**Hand-over after visit: vacuum degassing chamber, 30 litre class**

The customer supplies casting studios and small mould shops. Their users stir epoxy, polyurethane or silicone, then need the bubbles out before pouring. They want a bench-top vacuum chamber with a see-through lid, a vacuum gauge and a hand valve to let air back in. They bring their own pump. Expected volume is 200 a year.

What they need:
- Room for a pail or square mould 250 × 250 mm and 260 mm high, and at least 27 litres inside with the lid on.
- Bench space of 550 mm wide, 450 mm deep and 420 mm high, everything included except hose and filter.
- No more than 32 kg; two people carry it.
- 10 mbar absolute within 5 minutes on a 3 m³/h pump.
- Air back in within 10 seconds, and also in small puffs, to knock down rising foam. The valve must stay where it is put and need no more than 3 N·m.
- Opened and closed about 40 times a day, without tools. It must never be able to hold pressure above atmosphere.
- People lean over it to watch the mix, so the lid needs at least four times the strength that full vacuum asks.
- Gauge readable from the front, with marks every 10 kPa or finer.

It must fit their vacuum hose, 9 mm bore, and their air filter, which has a G1/2 male stud 14 mm long.

It works indoors at 5 to 40 °C, with resin spills wiped off before they cure. Acetone and styrene are ruled out in the user's instructions.

This is a mid-priced product: cost matters, but a leaking chamber comes back.

We are a general metalwork firm with machining, cutting, forming, welding and painting. Foundries, forges, platers, plastics and rubber converters and instrument dealers are all within reach.

## Design

**What the vacuum asks**

1. **Load.** At 10 mbar nearly the whole atmosphere presses on the box, so I design for 0.1 MPa from outside. Taking the lid's seal line as a 314 mm square, the lid is pressed down with 0.1 × 314² = 9.9 kN. That force can do the clamping.

2. **Square box.** A round pot that takes a 250 mm square mould needs a 354 mm mouth. With a 35 mm sealing border its lid is 424 mm across. The fittings add 130 mm, giving 554 mm, over the width limit. A square mouth of 280 mm leaves 15 mm round the mould under a 350 mm lid.

**A box that stays airtight and light enough**

3. **6 mm S235 plate, 312 mm square inside.** With clamped edges the stress is 0.308 × 0.1 × 312² / 6² = 83 MPa. The bow is 0.29 mm clamped and 0.93 mm if the edges only hinge. I want it under 1 mm so that the rim stays true. At 5 mm the hinged bow is 1.6 mm. At 8 mm the plates alone weigh 32 kg. Stainless would cost more, and 10 mbar does not need it; powder coat will do.

4. **Two bent shells.** Four loose walls need four corner seams; two L-shaped shells need two. A drawn box needs a press tool that 200 a year won't repay. Each shell has one bend of 8 mm inside radius. At the open corners the plates lap by half their thickness, and weld fills the rest. Floor and rim flange are 336 mm square, so they project 6 mm past the walls as a land for the outer fillet.

**A lid that clamps itself**

5. **Loose lid on soft rubber.** Clamps or a hinge would slow 40 openings a day, and clamps could trap pressure. A loose lid simply lifts. An O-ring would need a groove machined in a welded box. Instead a flat gasket of 10 mm natural rubber, 30 Shore A, is glued to the flange. Its band is 34 mm wide, 28 mm of it on steel. It bears 9.9 kN / 34,500 mm² = 0.29 MPa.

6. **Domed polycarbonate, 12 mm.** A flat 12 mm lid hinged on a 280 mm span sags about 7 mm and tilts on its seal. A flat 20 mm lid still sags 1.5 mm and weighs 3 kg. A dome rising 38 mm carries much of the load in compression and weighs about 1.9 kg. I estimate 11 MPa in it, against roughly 60 MPa strength. The lifting tabs are at front and back, because the gauge is on the left.

**One hole for gauge, pump and vent**

7. **A cross on one stub.** Ports in the lid would drag hoses about with it. Three ports in the wall mean three welds to leak. One welded stub carries a cross with four Rp1/2 ports: chamber, gauge up, hose down, vent outward. The gauge stands about 10 mm clear of the lid's edge.

8. **Air ways.** The vent path is 14 mm bore, 154 mm². Air enters at about 154 × 0.2 × 0.6 = 18 L/s while the flow is choked, so refilling takes about 2 s. The hose barb has a 6.5 mm bore. The ideal pump-down is 30 L / 50 L/min × ln(100) = 2.8 min.

**A valve that seals with almost no pressure behind it**

9. **Ball valve.** A needle valve doses well but vents slowly. A quarter-turn ball does both. One atmosphere pushes the shut ball with only about 20 N, so the PTFE seats are squeezed 0.06 mm by dimension. The tail tightens metal to metal on the body, so spanner torque cannot crush them. The drive slot lies along the pipe when shut, which lets the ball float onto the chamber-side seat.

10. **Stops and friction.** A lug under the handle meets a stop on the body at each end of 90°. Seat and packing friction hold any setting. I estimate 1 to 2 N·m, close to 3 with the tightest parts.

**How each piece is made at 200 a year**

- Floor, shells, flange: laser cut, shells bent, all welded and powder coated. The flange is one piece, so no seam crosses the seal.
- Stub: turned from S235 so that it welds; thread masked from paint.
- Gasket: die cut in one piece from sheet.
- Lid: thermoformed over a polished dome, then routed; it needs one thickness and gentle curves.
- Cross and valve body: investment cast in brass CC754S, then machined. They need even walls and stock on the faces. Forging dies need thousands.
- Bush, barb, tail, ball, stem, gland: turned from brass C360. Bush, tail and stem have undercuts for their straight threads.
- Seats and packing: turned from PTFE rod.
- Handle: investment cast in aluminium A356, heat treated to T6, powder coated.
- Bought: 63 mm gauge (−0.1 to 0 MPa, G1/4), its copper washer, PTFE thrust washer, M5 washer and locknut.

**Order of assembly**

1. In a jig, upside down: flange, front shell, rear shell, stub, and the floor last, so that the flange's inner seam is welded in plain view.
2. Leak test the inner seams, then lay the outer ones. Dress the rim flat within 0.2 mm and coat.
3. Wrench the cross onto the stub with sealant, then the barb into the cross.
4. Build the valve: outer seat, ball, stem with thrust washer and packing, gland, tail with its seat, handle, washer, nut. Air test it and screw it into the cross.
5. Tighten the gauge on its washer in the bush, then turn the bush until the dial faces front.
6. Glue the gasket down, lay the lid on, pump down and check the pressure rise.

**Check against the brief**

| Target | Verdict |
|---|---|
| Mould 250 × 250 × 260 mm | Met: mouth 280 mm square, 292 mm from floor to rim |
| At least 27 L | Met: about 30 L with the lid on |
| 550 × 450 × 420 mm | Met: 480 × 406 × 372 mm over handle, tabs and gauge |
| 32 kg | Met: about 27 kg, of which 24 kg is plate. Grips for two people aren't in the model yet |
| 10 mbar in 5 min | To be tested; 2.8 min before hose losses and leaks |
| Air back in 10 s, and in puffs | To be tested; about 2 s without the filter |
| Valve stays put, 3 N·m at most | To be tested; little margin with the tightest parts, and above 3 N·m the seats' tolerances must narrow |
| 40 openings a day, no tools | Met by the loose lid; gasket wear to be tested |
| Cannot hold pressure | Met: about 2.4 mbar lifts the loose 1.9 kg lid |
| Lid four times as strong | To be tested; estimate is above five for a new lid, with fatigue at 40 pump-downs a day still to be worked out |
| Gauge marks | Met: every 5 kPa, facing front |
| Hose and filter | Hose and thread met: ridges 10.5 mm for the 9 mm hose; G1/2 port 14.5 mm deep. The filter's width is still to be asked: over 50 mm across it would touch the open handle, whose wings must then be shortened |
| 5 to 40 °C, wiped spills | To be tested; PTFE shrinks more than brass, so the valve's seats are loosest at 5 °C. Amine hardeners can crack stressed polycarbonate: try the lid with the customer's resins, and coat it if it crazes |
| Mid price | Not costed |

**Weak spots still open**

- The gasket is squeezed least at the corners, so sealing depends on the 0.2 mm rim flatness. The lid's weight gives only first contact, and a press of the hand may be needed to start. The lid's moulded border still needs a flatness limit too.
- The gauge cannot prove 10 mbar, which is a fifth of one division. That test needs a finer instrument.
- At 3 N·m the handle's flats bear about 90 MPa at their ends, high for untreated cast aluminium. Slack will show there first, so the casting must be heat treated to T6.
- The gland's hexagon lands on the neck, so a worn packing is replaced, not tightened.
- The hose branch has no valve of its own. The customer's pump needs a non-return valve, or air runs back through it when it stops. I have yet to ask whether theirs has one; if not, the hose line needs it.
- A bought valve may be cheaper. I make this one to control the seat squeeze; the comparison is still to be costed.

design.py (build123d, millimetres) builds the pieces and their assembly, and ends with product, the parts list, where each made piece names the folder of its shop programs. Its other words: bodies: what moves as one, the first standing still; joins: how the copies of a body hold; joints: a tree, each at 0 in the pose drawn; holds_by: the pair that keeps a setting, or hand, or load; loose: taken away before the rest moves; stops: copies that meet at the end of a range; order: each copy with the way it comes from, and how far; show: about six seconds of the product at work; yearly: how many are made in a year; spec: the ratings, loads, sizes and flows of such a product; tolerances: datums, sizes and fits that matter, by piece.

FILE: design.py
"""Cubic vacuum degassing chamber, 30 L: welded steel box, domed clear lid, and a cross with gauge, pump barb and vent valve."""
from math import radians, tan

from build123d import *


# Chamber
BODY, HEIGHT, PLATE, BEND_R = 324, 298, 6, 8
LEGS = (BODY - PLATE, BODY - PLATE / 2)  # each shell's short leg butts half on the other's long one, and the weld fills the corner
FLOOR, FLOOR_R = 336, 10  # the rim flange has the same outline
OPENING, OPENING_R = 280, 3  # of flange and gasket alike
SHELL_H = HEIGHT - 2 * PLATE
GASKET, GASKET_R, GASKET_T = 348, 20, 10  # 30 Shore A
LID, LID_T, LID_R, DOME_RISE = 350, 12, 4, 38
TAB_W, TAB_L = 74, 28
DOME_NET = [(-1, 0), (-0.95, 0), (-0.85, 0.4), (-0.45, 1.15), (0, 1.5), (0.45, 1.15), (0.85, 0.4), (0.95, 0), (1, 0)]  # shares of half span and rise
PORT_Y, PORT_Z, PORT_HOLE = -120, 247, 22.5

# Pipe threads: ISO 7-1 taper R1/2 ends in the cross's Rp1/2 ports; ISO 228 G1/2 at the vent and G1/4 at the gauge
PIPE_D, PIPE_PITCH, PIPE_DRILL, MOUTH_D = 20.955, 1.814, 19, 23
GAUGE_THREAD, GAUGE_PITCH, GAUGE_DRILL = 13.157, 1.337, 11.8
PIPE_L, PIPE_LEAD, TAPER, HAND_TIGHT, USEFUL = 16, 1.3, 1 / 16, 8.2, 13.2
PIPE_IN = 12  # from the port's face: wrenched 1.5 turns past hand tight, give or take half a turn to stand upright
FINE_PITCH, FINE_DEPTH, FINE_RELIEF = 1, 0.64, 2
EDGE, BLEND, BORE = 0.5, 1, 14

# Manifold
STUB_D, STUB_L, FOOT_D, FOOT_H = 24, 25, 29, 4.5  # the foot squares the stub on the wall, and its rim is welded all round
FOOT_RIM, SPIGOT_D, SPIGOT_L = 2, 22, 10  # through the wall, and welded inside too
STUB_END = STUB_L + PIPE_L
ARM, ARM_D, BRANCH_D, BEAD_D, BEAD_W, ARM_THREAD = 30, 28, 27, 32, 5, 18  # the upright is 1 under the run, for a cast blend
BUSH_AF, BUSH_H = 25, 7
BUSH_DEPTH, BUSH_BORE, BUSH_RELIEF_D, BUSH_RELIEF_W = 13, 5.5, 13.4, 3  # EN 837 G1/4 port with a flat floor
SEAL_D, SEAL_BORE, SEAL_T = 9.5, 5.2, 1.5  # its sealing washer
BUSH_FLOOR = BUSH_DEPTH - BUSH_H
BARB_AF, BARB_HEX, BARB_L, BARB_BORE = 22, 7, 32, 6.5
BARB_ROOT, BARB_CREST, BARB_PITCH, BARBS = 9, 10.5, 4.5, 5  # for vacuum hose of 9 mm bore

# Ball valve: X along the pipe, Z along the stem, from the ball's centre
VALVE_OUT, VALVE_IN, VALVE_D, VALVE_AF, VALVE_HEX = -27, 14, 28, 25, 13
WAIST_D, SWELL_D, SWELL_X, NECK_D, NECK_TOP = 24.7, 30, 6, 18, 24.5
PAD_X, PAD_W, PAD_H, PAD_RISE = -1.5, 11, 10, 0.5
STOP_W, STOP_TOP, VALVE_TURN = 5, 21, 90
VENT_FLOOR, VENT_RELIEF_D, VENT_RELIEF_W = -12.5, 21.2, 4  # threaded into an undercut, for a G1/2 stud 14 long
BALL_D, BALL_FACE, SLOT_W, SLOT_Z = 23, 8.8, 4.9, 8.7  # the slot stays outside the seats' bands
SEAT_D, SEAT_FRONT, SEAT_BACK, SEAT_SQUEEZE = 21, 7.8, 11, 0.06  # set by the recesses' depths from the joint faces, the seats' heights and the ball
RECESS_TOL, SEAT_TOL, BALL_TOL = 0.015, 0.02, 0.01  # plus or minus; a seat is gauged over a master ball, the ball after plating
CAVITY_D, CAVITY_X, JOINT_D, JOINT_X = 24, -8, 25, 6  # M25x1 between body and tail
TAIL_D, TAIL_AF, TAIL_COLLAR, TAIL_HEX = 29, 24, 15.5, 21  # the collar is tightened on the body's face to 45 N m
TAIL_END = TAIL_HEX + PIPE_L
STEM_D, COLLAR_D, COLLAR_H, PLAY = 9, 12.8, 1.5, 0.05
TANG_W, TANG_Z, TANG_TOP, TANG_LEAD = 4.5, 9, 12, 0.3
BOX_D, BOX_Z, THRUST_T, PACKING_H = 13, 13.5, 0.5, 2.5  # stuffing box: thrust washer, the stem's collar, packing
COLLAR_Z = BOX_Z + THRUST_T
PACKING_Z = COLLAR_Z + COLLAR_H
GLAND_Z = PACKING_Z + PACKING_H
GLAND_D, GLAND_NOSE, GLAND_BORE, GLAND_AF, GLAND_TOP = 14, 2.5, 9.1, 12, 28.5  # M14x1, taken up on the packing to 1 N m
FLATS_AF, FLATS_Z, FLATS_TOP = 5.5, 29, 33.6
NUT_D, NUT_PITCH, NUT_RELIEF_D, NUT_RELIEF_W, STEM_TOP = 5, 0.8, 3.9, 1.5, 42.5  # the nut is tightened to 1.2 N m
HUB_D, HUB_Z, HUB_TOP, SKIRT_D, LUG_Z, CUP_D, CUP_Z, KEY_R = 26, 25, 35.5, 20, 16.5, 18, 34, 1.3
KEY_L = STEM_D + 0.2
WING_T, WING = 4.5, [(11, 26), (29, 25), (29, 42), (18, 42), (11, 33)]

# Gauge, 63 mm nominal: Z out of the dial, from the socket's axis
CASE_D, CASE_BACK, CASE_FRONT, CASE_WALL = 68, -10, 20, 0.8
BEZEL_D, BEZEL_BORE, BEZEL_Z, WINDOW_T = 70, 63, -8, 2
DIAL_Z, DIAL_T, TICK_R, SWEEP, DIVISIONS = 15, 0.8, 30, 250, 20
SOCKET_AF, SOCKET_END, SOCKET_THREAD, ARBOR_D = 14, 47, 13, 2
ZERO_ANGLE = 90 - SWEEP / 2
DIAL_SCREWS, BEZEL_SCREW_Z, BEZEL_SCREW_ANGLES = [(-5, -14), (5, -14)], -5, (195, 345)

# Places
CROSS_X = -BODY / 2 - STUB_END + PIPE_IN - ARM  # the gauge stands 10 clear of the lid's edge
SHOULDER = ARM + PIPE_L - PIPE_IN  # from the cross's centre to the hexagon of each fitting
VALVE_X = CROSS_X - SHOULDER - TAIL_HEX
SEAL_Z = PORT_Z + SHOULDER - BUSH_FLOOR
GAUGE_Z = SEAL_Z + SEAL_T + SOCKET_THREAD + SOCKET_END
ON_BASE = (Align.CENTER, Align.CENTER, Align.MIN)


def half_section(points, plane=Plane.XZ):
    """The sketch of a turned piece, from (radius, length) corners."""
    with BuildSketch(plane) as sketch:
        with BuildLine():
            Polyline(*points, close=True)
        make_face()
    return sketch.sketch


def taper_r(length):
    """Crest radius of an R1/2 thread, so far from its tip."""
    return (PIPE_D + (length - HAND_TIGHT) * TAPER) / 2


def pipe_end(shoulder):
    """Corners of a male R1/2 end, from its shoulder to its chamfered tip."""
    tip = shoulder + PIPE_L
    return [(taper_r(PIPE_L), shoulder), (taper_r(PIPE_LEAD), tip - PIPE_LEAD), (taper_r(PIPE_LEAD) - PIPE_LEAD, tip)]


def ring(outside, bore, height):
    with BuildPart() as disc:
        Cylinder(outside / 2, height, align=ON_BASE)
        Hole(bore / 2)
    return disc.part


def hexagon(af, height):
    """A hexagon under z = 0, its corners chamfered at 30 degrees."""
    r, drop = af / 2 - EDGE, 3 * tan(radians(30))
    with BuildPart() as head:
        with BuildSketch():
            RegularPolygon(af / 2, 6, major_radius=False)
        extrude(amount=-height)
        revolve(half_section([(0, 0), (r, 0), (r + 3, -drop), (r + 3, drop - height), (r, -height), (0, -height)]), mode=Mode.INTERSECT)
    return head.part


def shell():
    """Two walls and the bend between them."""
    with BuildPart() as walls:
        with BuildSketch(), Locations((-BODY / 2, -BODY / 2)):
            RectangleRounded(2 * BODY, 2 * BODY, BEND_R + PLATE, align=Align.MIN)
            with Locations((PLATE, PLATE)):
                RectangleRounded(2 * BODY, 2 * BODY, BEND_R, align=Align.MIN, mode=Mode.SUBTRACT)
            Rectangle(*LEGS, align=Align.MIN, mode=Mode.INTERSECT)
        extrude(amount=SHELL_H)
    return walls.part


def make_floor():
    with BuildPart() as floor:
        with BuildSketch():
            RectangleRounded(FLOOR, FLOOR, FLOOR_R)
        extrude(amount=PLATE)
    return floor.part


def make_front_shell():
    with BuildPart() as walls:
        add(shell())
        with Locations(Plane.YZ.offset(PLATE - BODY / 2)), Locations((PORT_Y, PORT_Z - PLATE)):
            Hole(PORT_HOLE / 2, PLATE)
    return walls.part


def make_rear_shell():
    return shell()


def make_rim_flange():
    with BuildPart() as flange:
        with BuildSketch():
            RectangleRounded(FLOOR, FLOOR, FLOOR_R)
            RectangleRounded(OPENING, OPENING, OPENING_R, mode=Mode.SUBTRACT)
        extrude(amount=PLATE)
    return flange.part


def make_gasket():
    with BuildPart() as gasket:
        with BuildSketch():
            RectangleRounded(GASKET, GASKET, GASKET_R)
            RectangleRounded(OPENING, OPENING, OPENING_R, mode=Mode.SUBTRACT)
        extrude(amount=GASKET_T)
    return gasket.part


def make_lid():
    """Drawn vented. At 1 bar the dome bears about 11 MPa, and squeezes the gasket's inner edge by about 12% at mid-side and 4% at the corners."""
    crown = Face.make_bezier_surface([[(u * OPENING / 2, v * OPENING / 2, LID_T + DOME_RISE * a * b) for v, b in DOME_NET] for u, a in DOME_NET])
    with BuildPart() as lid:
        with BuildSketch() as border:
            Rectangle(LID, LID)
            Rectangle(TAB_W, LID + 2 * TAB_L)
            fillet(border.vertices(), LID_R)
            Rectangle(OPENING, OPENING, mode=Mode.SUBTRACT)
        extrude(amount=LID_T)
        thicken(crown, amount=-LID_T)
    return lid.part


def make_port_stub():
    with BuildPart() as stub:
        revolve(half_section([(BORE / 2, -SPIGOT_L), (SPIGOT_D / 2, -SPIGOT_L), (SPIGOT_D / 2, 0), (FOOT_D / 2, 0), (FOOT_D / 2, FOOT_RIM),
                              (STUB_D / 2, FOOT_H), (STUB_D / 2, STUB_L), *pipe_end(STUB_L), (BORE / 2, STUB_END)]))
    return stub.part


def cross_outside(stock=0):
    """The cross without its passages, with stock on its four faces."""
    with BuildPart() as cross:
        Cylinder(ARM_D / 2, 2 * ARM, rotation=(0, 90, 0))
        Cylinder(BRANCH_D / 2, 2 * ARM)
        fillet(cross.edges(Select.NEW), BLEND)
        with BuildPart(mode=Mode.PRIVATE) as bead:
            revolve(half_section([(0, ARM - BEAD_W), (BEAD_D / 2 - EDGE, ARM - BEAD_W), (BEAD_D / 2, ARM - BEAD_W + EDGE), (BEAD_D / 2, ARM - 1),
                                  (BEAD_D / 2 - 1 - stock, ARM + stock), (0, ARM + stock)]))
        with Locations([Rot(0, 90 * k, 0) for k in range(4)]):
            add(bead.part)
        fillet(cross.edges(Select.NEW).filter_by(lambda e: e.arc_center.length < ARM), BLEND)
    return cross.part


def make_cross():
    with BuildPart() as cross:
        add(cross_outside())
        with Locations(Plane.XY, Plane.YZ):
            Hole(PIPE_DRILL / 2)
        with Locations([Rot(0, 90 * k, 0) * Pos(0, 0, ARM) for k in range(4)]):
            CounterSinkHole(PIPE_D / 2, MOUTH_D / 2, ARM_THREAD, 90)
    return cross.part


def make_reducing_bush():
    with BuildPart() as bush:
        add(hexagon(BUSH_AF, BUSH_H))
        revolve(half_section([(0, 0), *pipe_end(0), (0, PIPE_L)]))
        with Locations(Location((0, 0, -BUSH_H), (180, 0, 0))):
            CounterBoreHole(BUSH_BORE / 2, GAUGE_THREAD / 2, BUSH_DEPTH)
        with Locations((0, 0, BUSH_FLOOR - BUSH_RELIEF_W)):
            Cylinder(BUSH_RELIEF_D / 2, BUSH_RELIEF_W, align=ON_BASE, mode=Mode.SUBTRACT)
    return bush.part


def barb_ridges():
    """Corners of the hose tail, from its tip toward the hexagon."""
    back = (BARB_CREST - BARB_ROOT) / 2
    ridge = [(BARB_CREST / 2, BARB_PITCH - back - EDGE), (BARB_CREST / 2, BARB_PITCH - back), (BARB_ROOT / 2, BARB_PITCH)]
    return [(BARB_ROOT / 2, -BARB_L), *[(r, z + k * BARB_PITCH - BARB_L) for k in range(BARBS) for r, z in ridge], (BARB_CREST / 2, -BARB_HEX)]


def make_hose_barb():
    with BuildPart() as barb:
        add(hexagon(BARB_AF, BARB_HEX))
        revolve(half_section([(0, -BARB_L), *barb_ridges(), *pipe_end(0), (0, PIPE_L)]))
        Hole(BARB_BORE / 2)
    return barb.part


def valve_outside(stock=0):
    """The valve body without its passages, with stock on its three faces."""
    with BuildPart() as body:
        waist = VALVE_OUT + VALVE_HEX
        revolve(half_section([(0, waist), (WAIST_D / 2, waist), (VALVE_D / 2, waist + 3), (VALVE_D / 2, VALVE_IN), (0, VALVE_IN)], Plane.YX), Axis.X)
        Cylinder(NECK_D / 2, NECK_TOP + stock, align=ON_BASE)
        fillet(body.edges(Select.NEW), 1.5 * BLEND)
        revolve(half_section([(0, SWELL_X - 2), (SWELL_D / 2 - 2, SWELL_X - 2), (SWELL_D / 2, SWELL_X), (SWELL_D / 2, VALVE_IN + stock), (0, VALVE_IN + stock)], Plane.YX), Axis.X)
        with BuildSketch(Plane.YZ.offset(VALVE_OUT - stock)):
            RegularPolygon(VALVE_AF / 2, 6, major_radius=False)
            Circle(VALVE_D / 2, mode=Mode.INTERSECT)
        extrude(amount=VALVE_HEX + stock)
        Box(STOP_W, HUB_D, STOP_TOP, align=ON_BASE)  # the two stops of the handle
        with BuildSketch(Plane.XZ), Locations((PAD_X, 0)):  # a marking pad on each side
            RectangleRounded(PAD_W, PAD_H, BLEND)
        extrude(amount=VALVE_D / 2 + PAD_RISE, both=True)
    return body.part


def make_valve_body():
    passage = [(PIPE_D, VALVE_OUT, VENT_FLOOR), (VENT_RELIEF_D, VENT_FLOOR - VENT_RELIEF_W, VENT_FLOOR), (BORE, VENT_FLOOR, 0),
               (SEAT_D, -SEAT_BACK, 0), (CAVITY_D, CAVITY_X, VALVE_IN), (JOINT_D, JOINT_X - 1, VALVE_IN)]
    neck = [(STEM_D, 0), (BOX_D, BOX_Z), (GLAND_D, GLAND_Z)]
    with BuildPart() as body:
        add(valve_outside())
        for d, start, end in passage:
            with Locations(Plane.YZ.offset(start)):
                Cylinder(d / 2, end - start, align=ON_BASE, mode=Mode.SUBTRACT)
        with Locations((0, 0, NECK_TOP)):
            for d, floor in neck:
                Hole(d / 2, NECK_TOP - floor)
    return body.part


def make_valve_tail():
    root = JOINT_D / 2 - FINE_DEPTH
    with BuildPart() as tail:
        revolve(half_section([(BORE / 2, SEAT_BACK), (SEAT_D / 2, SEAT_BACK), (SEAT_D / 2, JOINT_X), (root, JOINT_X), (JOINT_D / 2, JOINT_X + FINE_DEPTH),
                              (JOINT_D / 2, VALVE_IN - FINE_RELIEF), (root, VALVE_IN - FINE_RELIEF), (root, VALVE_IN), (TAIL_D / 2, VALVE_IN),
                              (TAIL_D / 2, TAIL_COLLAR), (taper_r(PIPE_L), TAIL_COLLAR), *pipe_end(TAIL_HEX), (BORE / 2, TAIL_END)]))
        with BuildSketch(Plane.XY.offset(TAIL_COLLAR)):
            RegularPolygon(TAIL_AF / 2, 6, major_radius=False)
            Circle(BORE / 2, mode=Mode.SUBTRACT)
        extrude(amount=TAIL_HEX - TAIL_COLLAR)
    return tail.part


def make_ball():
    with BuildPart() as ball:
        with Locations(Plane.YZ):
            Sphere(BALL_D / 2)
            Cylinder(BALL_D, 2 * BALL_FACE, mode=Mode.INTERSECT)
            Hole(BORE / 2)
        with Locations((0, 0, SLOT_Z)):  # across the bore, so that the shut ball floats onto its seat
            Box(SLOT_W, BALL_D, BALL_D, align=ON_BASE, mode=Mode.SUBTRACT)
    return ball.part


def make_seat():
    with BuildPart() as seat:
        with BuildSketch(Plane.XY.offset(SEAT_FRONT)):
            Circle((SEAT_D - PLAY) / 2)
            Circle(BORE / 2, mode=Mode.SUBTRACT)
        extrude(amount=SEAT_BACK - SEAT_FRONT)
        chamfer(seat.edges().group_by(Axis.Z)[-1].sort_by(SortBy.RADIUS)[-1], EDGE)
        with Locations((0, 0, -SEAT_SQUEEZE)):
            Sphere(BALL_D / 2, mode=Mode.SUBTRACT)
    return seat.part


def make_stem():
    shaft, collar, relief_top = (STEM_D - PLAY) / 2, COLLAR_D / 2, FLATS_TOP + NUT_RELIEF_W
    with BuildPart() as stem:
        revolve(half_section([(0, TANG_Z), (shaft, TANG_Z), (shaft, COLLAR_Z), (collar, COLLAR_Z), (collar, PACKING_Z), (shaft, PACKING_Z),
                              (shaft, FLATS_TOP), (NUT_RELIEF_D / 2, FLATS_TOP), (NUT_RELIEF_D / 2, relief_top), (NUT_D / 2, relief_top),
                              (NUT_D / 2, STEM_TOP - EDGE), (NUT_D / 2 - EDGE, STEM_TOP), (0, STEM_TOP)]))
        with BuildSketch(Plane.XY.offset(TANG_Z)), GridLocations(TANG_W + STEM_D, 0, 2, 1):
            Rectangle(STEM_D, STEM_D)
        extrude(amount=TANG_TOP - TANG_Z, mode=Mode.SUBTRACT)
        chamfer(stem.edges().filter_by(Axis.Y).group_by(Axis.Z)[0], TANG_LEAD)
        with BuildSketch(Plane.XY.offset(FLATS_Z)), GridLocations(0, FLATS_AF - PLAY + STEM_D, 1, 2):
            Rectangle(STEM_D, STEM_D)
        extrude(amount=FLATS_TOP - FLATS_Z, mode=Mode.SUBTRACT)
    return stem.part


def make_gland():
    root, crest = GLAND_D / 2 - FINE_DEPTH, GLAND_D / 2
    with BuildPart() as gland:
        revolve(half_section([(0, GLAND_Z), (root, GLAND_Z), (root, GLAND_Z + GLAND_NOSE - FINE_DEPTH), (crest, GLAND_Z + GLAND_NOSE),
                              (crest, NECK_TOP), (0, NECK_TOP)]))
        with BuildSketch(Plane.XY.offset(NECK_TOP)):
            RegularPolygon(GLAND_AF / 2, 6, major_radius=False)
        extrude(amount=GLAND_TOP - NECK_TOP)
        Hole(GLAND_BORE / 2, GLAND_TOP)
    return gland.part


def make_handle():
    with BuildPart() as handle:
        extrude(half_section(WING), amount=WING_T / 2, both=True)
        fillet(handle.edges().filter_by(Axis.Y).filter_by_position(Axis.X, HUB_D / 2, HUB_D * 2), 2.5)
        fillet(handle.faces().filter_by(Axis.Y).edges(), 1)
        mirror(about=Plane.YZ)
        with BuildPart() as hub:
            with Locations((0, 0, HUB_Z)):
                Cylinder(HUB_D / 2, HUB_TOP - HUB_Z, align=ON_BASE)
            fillet(hub.edges().sort_by(Axis.Z)[-1], 1.5)
        with BuildSketch(Plane.XY.offset(LUG_Z)):  # stop lug
            Circle(HUB_D / 2)
            with Locations((-STOP_W / 2, -STOP_W / 2)):
                Rectangle(HUB_D, HUB_D, align=Align.MAX, mode=Mode.INTERSECT)
        extrude(amount=HUB_Z - LUG_Z)
        Cylinder(SKIRT_D / 2, FLATS_Z, align=ON_BASE, mode=Mode.SUBTRACT)
        fillet(handle.edges(Select.LAST).group_by(Axis.Z)[-1], BLEND)
        with Locations((0, 0, HUB_TOP)):
            Hole(CUP_D / 2, HUB_TOP - CUP_Z)
        fillet(handle.edges(Select.LAST).group_by(Axis.Z)[0], BLEND)
        with BuildSketch():
            RectangleRounded(KEY_L, FLATS_AF, KEY_R)
        extrude(amount=HUB_TOP, mode=Mode.SUBTRACT)
    return handle.part


def make_packing():
    """Drawn as the gland spreads it, against stem and stuffing box."""
    return ring(BOX_D, STEM_D - PLAY, PACKING_H)


def make_thrust_washer():
    return ring(12, STEM_D, THRUST_T)


def make_gauge_seal():
    return ring(SEAL_D, SEAL_BORE, SEAL_T)


def make_washer():
    return ring(10, 5.3, 1)


def make_nut():
    with BuildPart() as nut:
        with Locations((0, 0, 4.7)):
            add(hexagon(8, 4.7))
            Cone(3.75, 3.2, 1.5, align=ON_BASE)
        Hole(NUT_D / 2)
    return nut.part


def bezel_screw_places():
    return [Rot(0, 0, a) * Location((BEZEL_D / 2, 0, BEZEL_SCREW_Z), (0, 90, 0)) for a in BEZEL_SCREW_ANGLES]


def make_gauge_socket():
    with BuildPart() as socket:
        with BuildSketch(Plane.XZ.offset(SOCKET_END)):
            RectangleRounded(SOCKET_AF, SOCKET_AF, 1.5)
        extrude(amount=-SOCKET_END)
        with Locations(Plane.XZ.offset(SOCKET_END)):  # G1/4 B with its spigot, EN 837
            Cylinder(GAUGE_THREAD / 2, SOCKET_THREAD, align=ON_BASE)
            Cylinder(2.5, SOCKET_THREAD + 2, align=ON_BASE)
            Hole(1.5, SOCKET_THREAD + 2)
        with Locations((0, -7, CASE_BACK + CASE_WALL)):
            Box(18, 26, DIAL_Z - CASE_BACK - CASE_WALL, align=ON_BASE)
        with Locations((0, 0, DIAL_Z)), Locations((0, 0), *DIAL_SCREWS):
            Hole(ARBOR_D / 2, 5)
    return socket.part


def make_gauge_case():
    with BuildPart() as case:
        with Locations((0, 0, CASE_BACK)):
            Cylinder(CASE_D / 2, CASE_FRONT - CASE_BACK, align=ON_BASE)
        fillet(case.edges().sort_by(Axis.Z)[0], 2)
        offset(amount=-CASE_WALL, openings=case.faces().sort_by(Axis.Z)[-1])
        with BuildSketch(Plane.XZ):
            Rectangle(SOCKET_AF, SOCKET_AF)
        extrude(amount=CASE_D, mode=Mode.SUBTRACT)
        with Locations(bezel_screw_places()):
            Hole(1, 3)
    return case.part


def make_gauge_bezel():
    with BuildPart() as bezel:
        with Locations((0, 0, BEZEL_Z)):
            Cylinder(BEZEL_D / 2, CASE_FRONT + WINDOW_T + 1 - BEZEL_Z, align=ON_BASE)
            fillet(bezel.edges().sort_by(Axis.Z)[-1], 1.5)
            Cylinder(CASE_D / 2, CASE_FRONT + WINDOW_T - BEZEL_Z, align=ON_BASE, mode=Mode.SUBTRACT)
        Hole(BEZEL_BORE / 2)
        with BuildSketch(Plane.XZ.offset(CASE_D / 4)), Locations((0, -SOCKET_AF / 2)):
            Rectangle(SOCKET_AF, 2 * SOCKET_AF)
        extrude(amount=CASE_D, mode=Mode.SUBTRACT)
        with Locations(bezel_screw_places()):
            Hole(1, 3)
    return bezel.part


def make_gauge_window():
    with BuildPart() as window:
        Cylinder(CASE_D / 2, WINDOW_T, align=ON_BASE)
    return window.part


def make_gauge_dial():
    with BuildPart() as dial:
        Cylinder(CASE_D / 2 - CASE_WALL, DIAL_T, align=ON_BASE)
        with Locations((0, 0), *DIAL_SCREWS):
            Hole(ARBOR_D / 2)
        with BuildSketch(Plane.XY.offset(DIAL_T)):  # a tick each 5 kPa, a long one each 20
            for count, length, width in ((DIVISIONS, 3, 0.5), (DIVISIONS // 4, 5.5, 0.9)):
                with PolarLocations(TICK_R - length / 2, count + 1, ZERO_ANGLE, SWEEP, endpoint=True):
                    Rectangle(length, width)
        extrude(amount=-DIAL_T / 2, mode=Mode.SUBTRACT)
    return dial.part


def make_gauge_pointer():
    with BuildPart() as pointer:
        with BuildSketch():
            Polygon((27, 0.3), (-6, 1.2), (-12, 3.2), (-12, -3.2), (-6, -1.2), (27, -0.3), align=None)
            Circle(3)
        extrude(amount=0.5)
        with Locations((0, 0, -7.5)):
            Cylinder((ARBOR_D - PLAY) / 2, 8.5, align=ON_BASE)
    return pointer.part


def make_gauge_screw():
    with BuildPart() as screw:
        Cylinder(2.2, 1.6, align=ON_BASE)
        fillet(screw.edges().sort_by(Axis.Z)[-1], 1)
        Cylinder(1, 3, align=(Align.CENTER, Align.CENTER, Align.MAX))
        with Locations((0, 0, 1.6)):
            Box(5, 0.6, 1.2, mode=Mode.SUBTRACT)
    return screw.part


if __name__ == "__main__":
    at_cross, at_valve = Location((CROSS_X, PORT_Y, PORT_Z)), Location((VALVE_X, PORT_Y, PORT_Z))
    at_gauge = Location((CROSS_X, PORT_Y, GAUGE_Z), (90, 0, 0))
    seat, gauge_screw = make_seat(), make_gauge_screw()
    assembly = Compound(children=[
        Location((0, 0, 0)) * make_floor(),  # Floor-1
        Location((0, 0, PLATE)) * make_front_shell(),  # Front shell-1
        Location((0, 0, PLATE), (0, 0, 180)) * make_rear_shell(),  # Rear shell-1
        Location((0, 0, HEIGHT - PLATE)) * make_rim_flange(),  # Rim flange-1
        Location((-BODY / 2, PORT_Y, PORT_Z), (0, -90, 0)) * make_port_stub(),  # Port stub-1
        Location((0, 0, HEIGHT)) * make_gasket(),  # Gasket-1
        Location((0, 0, HEIGHT + GASKET_T)) * make_lid(),  # Lid-1
        at_cross * make_cross(),  # Cross-1
        at_cross * Location((0, 0, SHOULDER), (180, 0, 0)) * make_reducing_bush(),  # Reducing bush-1
        at_cross * Location((0, 0, -SHOULDER)) * make_hose_barb(),  # Hose barb-1
        at_valve * make_valve_body(),  # Valve body-1
        at_valve * Rot(0, 90, 0) * make_valve_tail(),  # Valve tail-1
        *[at_valve * Rot(0, a, 0) * seat for a in (-90, 90)],  # Seat
        at_valve * make_ball(),  # Ball-1
        at_valve * make_stem(),  # Stem-1
        at_valve * Pos(0, 0, BOX_Z) * make_thrust_washer(),  # Thrust washer-1
        at_valve * Pos(0, 0, PACKING_Z) * make_packing(),  # Packing-1
        at_valve * make_gland(),  # Gland-1
        at_valve * make_handle(),  # Handle-1
        at_valve * Pos(0, 0, CUP_Z) * make_washer(),  # Washer-1
        at_valve * Pos(0, 0, CUP_Z + 1) * make_nut(),  # Nut-1
        Location((CROSS_X, PORT_Y, SEAL_Z)) * make_gauge_seal(),  # Gauge seal-1
        at_gauge * make_gauge_socket(),  # Gauge socket-1
        at_gauge * make_gauge_case(),  # Gauge case-1
        at_gauge * make_gauge_bezel(),  # Gauge bezel-1
        at_gauge * Pos(0, 0, CASE_FRONT) * make_gauge_window(),  # Gauge window-1
        at_gauge * Pos(0, 0, DIAL_Z) * make_gauge_dial(),  # Gauge dial-1
        at_gauge * Location((0, 0, DIAL_Z + 2.5), (0, 0, ZERO_ANGLE)) * make_gauge_pointer(),  # Gauge pointer-1
        *[at_gauge * Pos(x, y, DIAL_Z + DIAL_T) * gauge_screw for x, y in DIAL_SCREWS],  # Gauge screw
        *[at_gauge * place * gauge_screw for place in bezel_screw_places()],  # Gauge screw
    ])


def thread(male, d, pitch, start, end, axis=(0, 0, 1)):
    return {"male": male, "d": d, "pitch": pitch, "from": [start * a for a in axis], "to": [end * a for a in axis]}


def taper_thread(shoulder):
    return thread(True, PIPE_D, PIPE_PITCH, shoulder + PIPE_L - USEFUL, shoulder + PIPE_L)


def made(folder, material, finish, *threads):
    return {"folder": folder, "material": material, "finish": finish, "threads": list(threads)}


def gauge(material, finish, grams, *threads):
    return {"bought": "Bourdon vacuum gauge 63 mm, -0.1 to 0 MPa, G1/4 bottom entry", "material": material, "finish": finish, "grams": grams, "threads": list(threads)}


STEEL, RED = "mild steel S235", "#7d1f2a paint"
UP, DOWN, LEFT, RIGHT = (0, 0, 1), (0, 0, -1), (-1, 0, 0), (1, 0, 0)
GAUGE_COPIES = [f"Gauge {n}-1" for n in ("socket", "case", "bezel", "window", "dial", "pointer")] + [f"Gauge screw-{k}" for k in (1, 2, 3, 4)]
CHAMBER_AIR = [0, 0, HEIGHT / 2]
JOINT_FACE_R, SEAT_FACE_R = (JOINT_D + TAIL_D) / 4, SEAT_D / 2 - 2 * EDGE

product = {
    "name": "Cubic vacuum degassing chamber, 30 L",
    "yearly": 200,
    "pieces": {
        "Floor": made("floor", STEEL, RED),
        "Front shell": made("front_shell", STEEL, RED),
        "Rear shell": made("rear_shell", STEEL, RED),
        "Rim flange": made("rim_flange", STEEL, RED),
        "Port stub": made("port_stub", STEEL, RED, taper_thread(STUB_L)),
        "Gasket": made("gasket", "rubber NR", "#dcbb98 rubber"),
        "Lid": made("lid", "PC", "clear"),
        "Cross": made("cross", "brass CC754S", "nickel", *[thread(False, PIPE_D, PIPE_PITCH, ARM - ARM_THREAD, ARM - (MOUTH_D - PIPE_D) / 2, a) for a in (UP, DOWN, LEFT, RIGHT)]),
        "Reducing bush": made("reducing_bush", "brass C360", "nickel", taper_thread(0), thread(False, GAUGE_THREAD, GAUGE_PITCH, -BUSH_H, BUSH_FLOOR - BUSH_RELIEF_W)),
        "Hose barb": made("hose_barb", "brass C360", "nickel", taper_thread(0)),
        "Valve body": made("valve_body", "brass CC754S", "brass", thread(False, PIPE_D, PIPE_PITCH, VALVE_OUT, VENT_FLOOR - VENT_RELIEF_W, RIGHT),
                           thread(False, JOINT_D, FINE_PITCH, JOINT_X - 1, VALVE_IN, RIGHT), thread(False, GLAND_D, FINE_PITCH, GLAND_Z, NECK_TOP)),
        "Valve tail": made("valve_tail", "brass C360", "brass", thread(True, JOINT_D, FINE_PITCH, JOINT_X, VALVE_IN - FINE_RELIEF), taper_thread(TAIL_HEX)),
        "Seat": made("seat", "PTFE", "white plastic"),
        "Ball": made("ball", "brass C360", "chrome"),
        "Stem": made("stem", "brass C360", "nickel", thread(True, NUT_D, NUT_PITCH, FLATS_TOP + NUT_RELIEF_W, STEM_TOP)),
        "Gland": made("gland", "brass C360", "brass", thread(True, GLAND_D, FINE_PITCH, GLAND_Z + GLAND_NOSE, NECK_TOP)),
        "Handle": made("handle", "aluminium A356", "#0b6040 paint"),
        "Packing": made("packing", "PTFE", "white plastic"),
        "Thrust washer": {"bought": "PTFE shim washer 9 x 12 x 0.5", "material": "PTFE", "finish": "white plastic", "grams": 0.05},
        "Gauge seal": {"bought": "EN 837 flat sealing washer for G1/4, 9.5 x 5.2 x 1.5", "material": "copper", "finish": "copper", "grams": 0.7},
        "Washer": {"bought": "ISO7089 M5"},
        "Nut": {"bought": "ISO7040 M5"},
        "Gauge socket": gauge("brass", "brass", 75, thread(True, GAUGE_THREAD, GAUGE_PITCH, SOCKET_END, SOCKET_END + SOCKET_THREAD, (0, -1, 0))),
        "Gauge case": gauge("steel", "black paint", 55),
        "Gauge bezel": gauge("steel", "black paint", 20),
        "Gauge window": gauge("acrylic", "clear", 8),
        "Gauge dial": gauge("aluminium", "#cfe2ea paint", 7),
        "Gauge pointer": gauge("aluminium", "black paint", 0.2),
        "Gauge screw": gauge("steel", "zinc steel", 0.2),
    },
    "tolerances": {  # with the ball, held to BALL_TOL, these faces set the squeeze of the seats
        "Valve body": {"datums": [[VALVE_IN, 0, JOINT_FACE_R], [1 - SEAT_BACK, 0, SEAT_D / 2]], "features": [{"at": [-SEAT_BACK, 0, SEAT_FACE_R], "place": RECESS_TOL}]},
        "Valve tail": {"datums": [[JOINT_FACE_R, 0, VALVE_IN], [SEAT_D / 2, 0, SEAT_BACK - 1]], "features": [{"at": [SEAT_FACE_R, 0, SEAT_BACK], "place": RECESS_TOL}]},
        "Seat": {"datums": [[SEAT_FACE_R, 0, SEAT_BACK], [(SEAT_D - PLAY) / 2, 0, SEAT_BACK - 1]], "features": [{"at": [SEAT_FACE_R, 0, SEAT_FRONT], "place": SEAT_TOL}]},
    },
    "bodies": {"chamber": ["Floor-1"], "lid": ["Lid-1"], "pointer": ["Gauge pointer-1"],
               "spindle": ["Ball-1", "Stem-1", "Handle-1", "Washer-1", "Nut-1"]},  # the ball also floats along its slot
    "joins": [
        # MIG fillets of 4 mm leg, continuous inside and outside, at floor, flange and corners; 3 mm on both sides of the stub
        # The beads, their dressing and the deburring are left out
        *[[wall, plate, "weld"] for wall in ("Front shell-1", "Rear shell-1") for plate in ("Floor-1", "Rim flange-1")],
        ["Front shell-1", "Rear shell-1", "weld"], ["Port stub-1", "Front shell-1", "weld"],
        ["Gasket-1", "Rim flange-1", "glue"],  # over the flange's whole face, flush with its mouth
        # Anaerobic sealant fills the tightened taper threads and the valve's body joint
        *[[copy, "Cross-1", "glue"] for copy in ("Port stub-1", "Reducing bush-1", "Hose barb-1", "Valve tail-1")],
        ["Valve tail-1", "Valve body-1", "glue"],
    ],
    "joints": [
        {"name": "lid", "type": "slide", "on": "chamber", "moves": "lid", "at": [0, 0, HEIGHT + GASKET_T], "axis": UP, "range": [0, 150], "loose": True},
        {"name": "valve", "type": "hinge", "on": "chamber", "moves": "spindle", "at": [VALVE_X, PORT_Y, PORT_Z], "axis": DOWN, "range": [0, VALVE_TURN],
         "holds_by": ["Packing-1", "Stem-1"]},  # both seats add their friction
        {"name": "pointer", "type": "hinge", "on": "chamber", "moves": "pointer", "at": [CROSS_X, PORT_Y - DIAL_Z, GAUGE_Z], "axis": [0, -1, 0], "range": [0, SWEEP],
         "holds_by": "load"},  # vacuum turns it, and the Bourdon tube returns it
    ],
    "stops": [{"joint": "valve", "at": a, "between": ["Handle-1", "Valve body-1"]} for a in (0, VALVE_TURN)],
    "order": [
        # The box is tacked upside down in a jig; the floor comes last, so that the flange's inner seam is welded in plain view
        {"put": ["Rim flange-1"]},
        {"put": ["Front shell-1"], "from": DOWN, "travel": 20},
        {"put": ["Rear shell-1"], "from": DOWN, "travel": HEIGHT},
        {"put": ["Port stub-1"], "from": LEFT, "travel": 20},
        # The inner seams are leak tested before the outer ones are laid; the rim is dressed flat within 0.2, its edges to R1, and the box is coated
        {"put": ["Floor-1"], "from": DOWN, "travel": 20},
        {"put": ["Cross-1"], "from": LEFT, "travel": 20},
        {"put": ["Hose barb-1"], "from": DOWN, "travel": 20},
        {"group": "valve", "steps": [
            {"put": ["Valve body-1"]},
            {"put": ["Seat-1"], "from": RIGHT, "travel": 30},
            {"put": ["Ball-1"], "from": RIGHT, "travel": 30},
            {"group": "stem", "steps": [{"put": ["Stem-1"]}, {"put": ["Thrust washer-1"], "from": DOWN, "travel": 10}, {"put": ["Packing-1"], "from": UP, "travel": 30}]},
            {"put": ["@stem"], "from": UP, "travel": 25},  # the tang keys the ball while it is still loose and in view
            {"put": ["Gland-1"], "from": UP, "travel": 30},
            {"group": "tail", "steps": [{"put": ["Valve tail-1"]}, {"put": ["Seat-2"], "from": LEFT, "travel": 10}]},
            {"put": ["@tail"], "from": RIGHT, "travel": 15},
            {"put": ["Handle-1"], "from": UP, "travel": 30},
            {"put": ["Washer-1"], "from": UP, "travel": 12},
            {"put": ["Nut-1"], "from": UP, "travel": 12}]},
        {"put": ["@valve"], "from": LEFT, "travel": 20},  # air tested under water first
        {"group": "gauge", "steps": [{"put": ["Reducing bush-1"]}, {"put": ["Gauge seal-1"], "from": UP, "travel": 20}, {"put": GAUGE_COPIES, "from": UP, "travel": 20}]},
        {"put": ["@gauge"], "from": UP, "travel": 20},  # the gauge is tight on its washer, and the bush's taper turns the dial to the front
        {"put": ["Gasket-1"], "from": UP, "travel": 80},
        {"put": ["Lid-1"], "from": UP, "travel": 80},  # once the sealant has cured, the whole is pumped down and its pressure rise is checked
    ],
    "show": [{"move": {"lid": 120}, "seconds": 0.9}, {"move": {"lid": 0}, "seconds": 0.9}, {"move": {"valve": VALVE_TURN}, "seconds": 0.8},
             {"move": {"pointer": 0.99 * SWEEP}, "seconds": 2}, {"move": {"valve": 0}, "seconds": 0.6}, {"move": {"pointer": 0}, "seconds": 0.8}],
    "spec": {
        "grams": 26000, "mbar": 10, "range_c": [5, 40],
        "vacuum": ["Floor-1", "Front shell-1", "Rear shell-1", "Rim flange-1", "Gasket-1", "Lid-1", "Port stub-1", "Cross-1",
                   "Reducing bush-1", "Hose barb-1", "Gauge socket-1", "Valve tail-1", "Seat-2", "Ball-1"],
        "mates": [["Valve body-1", "G1/2", [VALVE_X + VALVE_OUT, PORT_Y, PORT_Z], LEFT],
                  ["Port stub-1", "R1/2", [-BODY / 2 - STUB_END, PORT_Y, PORT_Z], LEFT],
                  ["Reducing bush-1", "G1/4", [CROSS_X, PORT_Y, PORT_Z + SHOULDER + BUSH_H], UP],
                  ["Hose barb-1", "hose 9", [CROSS_X, PORT_Y, PORT_Z - SHOULDER - BARB_L], DOWN]],
        "loads": [{"in": "Front shell-1", "bar": -1}, {"in": "Lid-1", "bar": -1}, {"joint": "valve", "newton_metres": 3}],
        # The pump's way has no valve, and is used with the vent shut; the pump needs its own non-return valve
        "flows": [{"of": "air", "bar": -1, "in": CHAMBER_AIR, "out": [CROSS_X, PORT_Y, PORT_Z - SHOULDER - BARB_L + 2], "open": {"valve": VALVE_TURN}, "bore": 6},
                  {"of": "air", "bar": -1, "in": [VALVE_X + VALVE_OUT + 2, PORT_Y, PORT_Z], "out": CHAMBER_AIR, "open": {"valve": 0}, "shut": {"valve": VALVE_TURN}, "bore": 12}],
    },
}
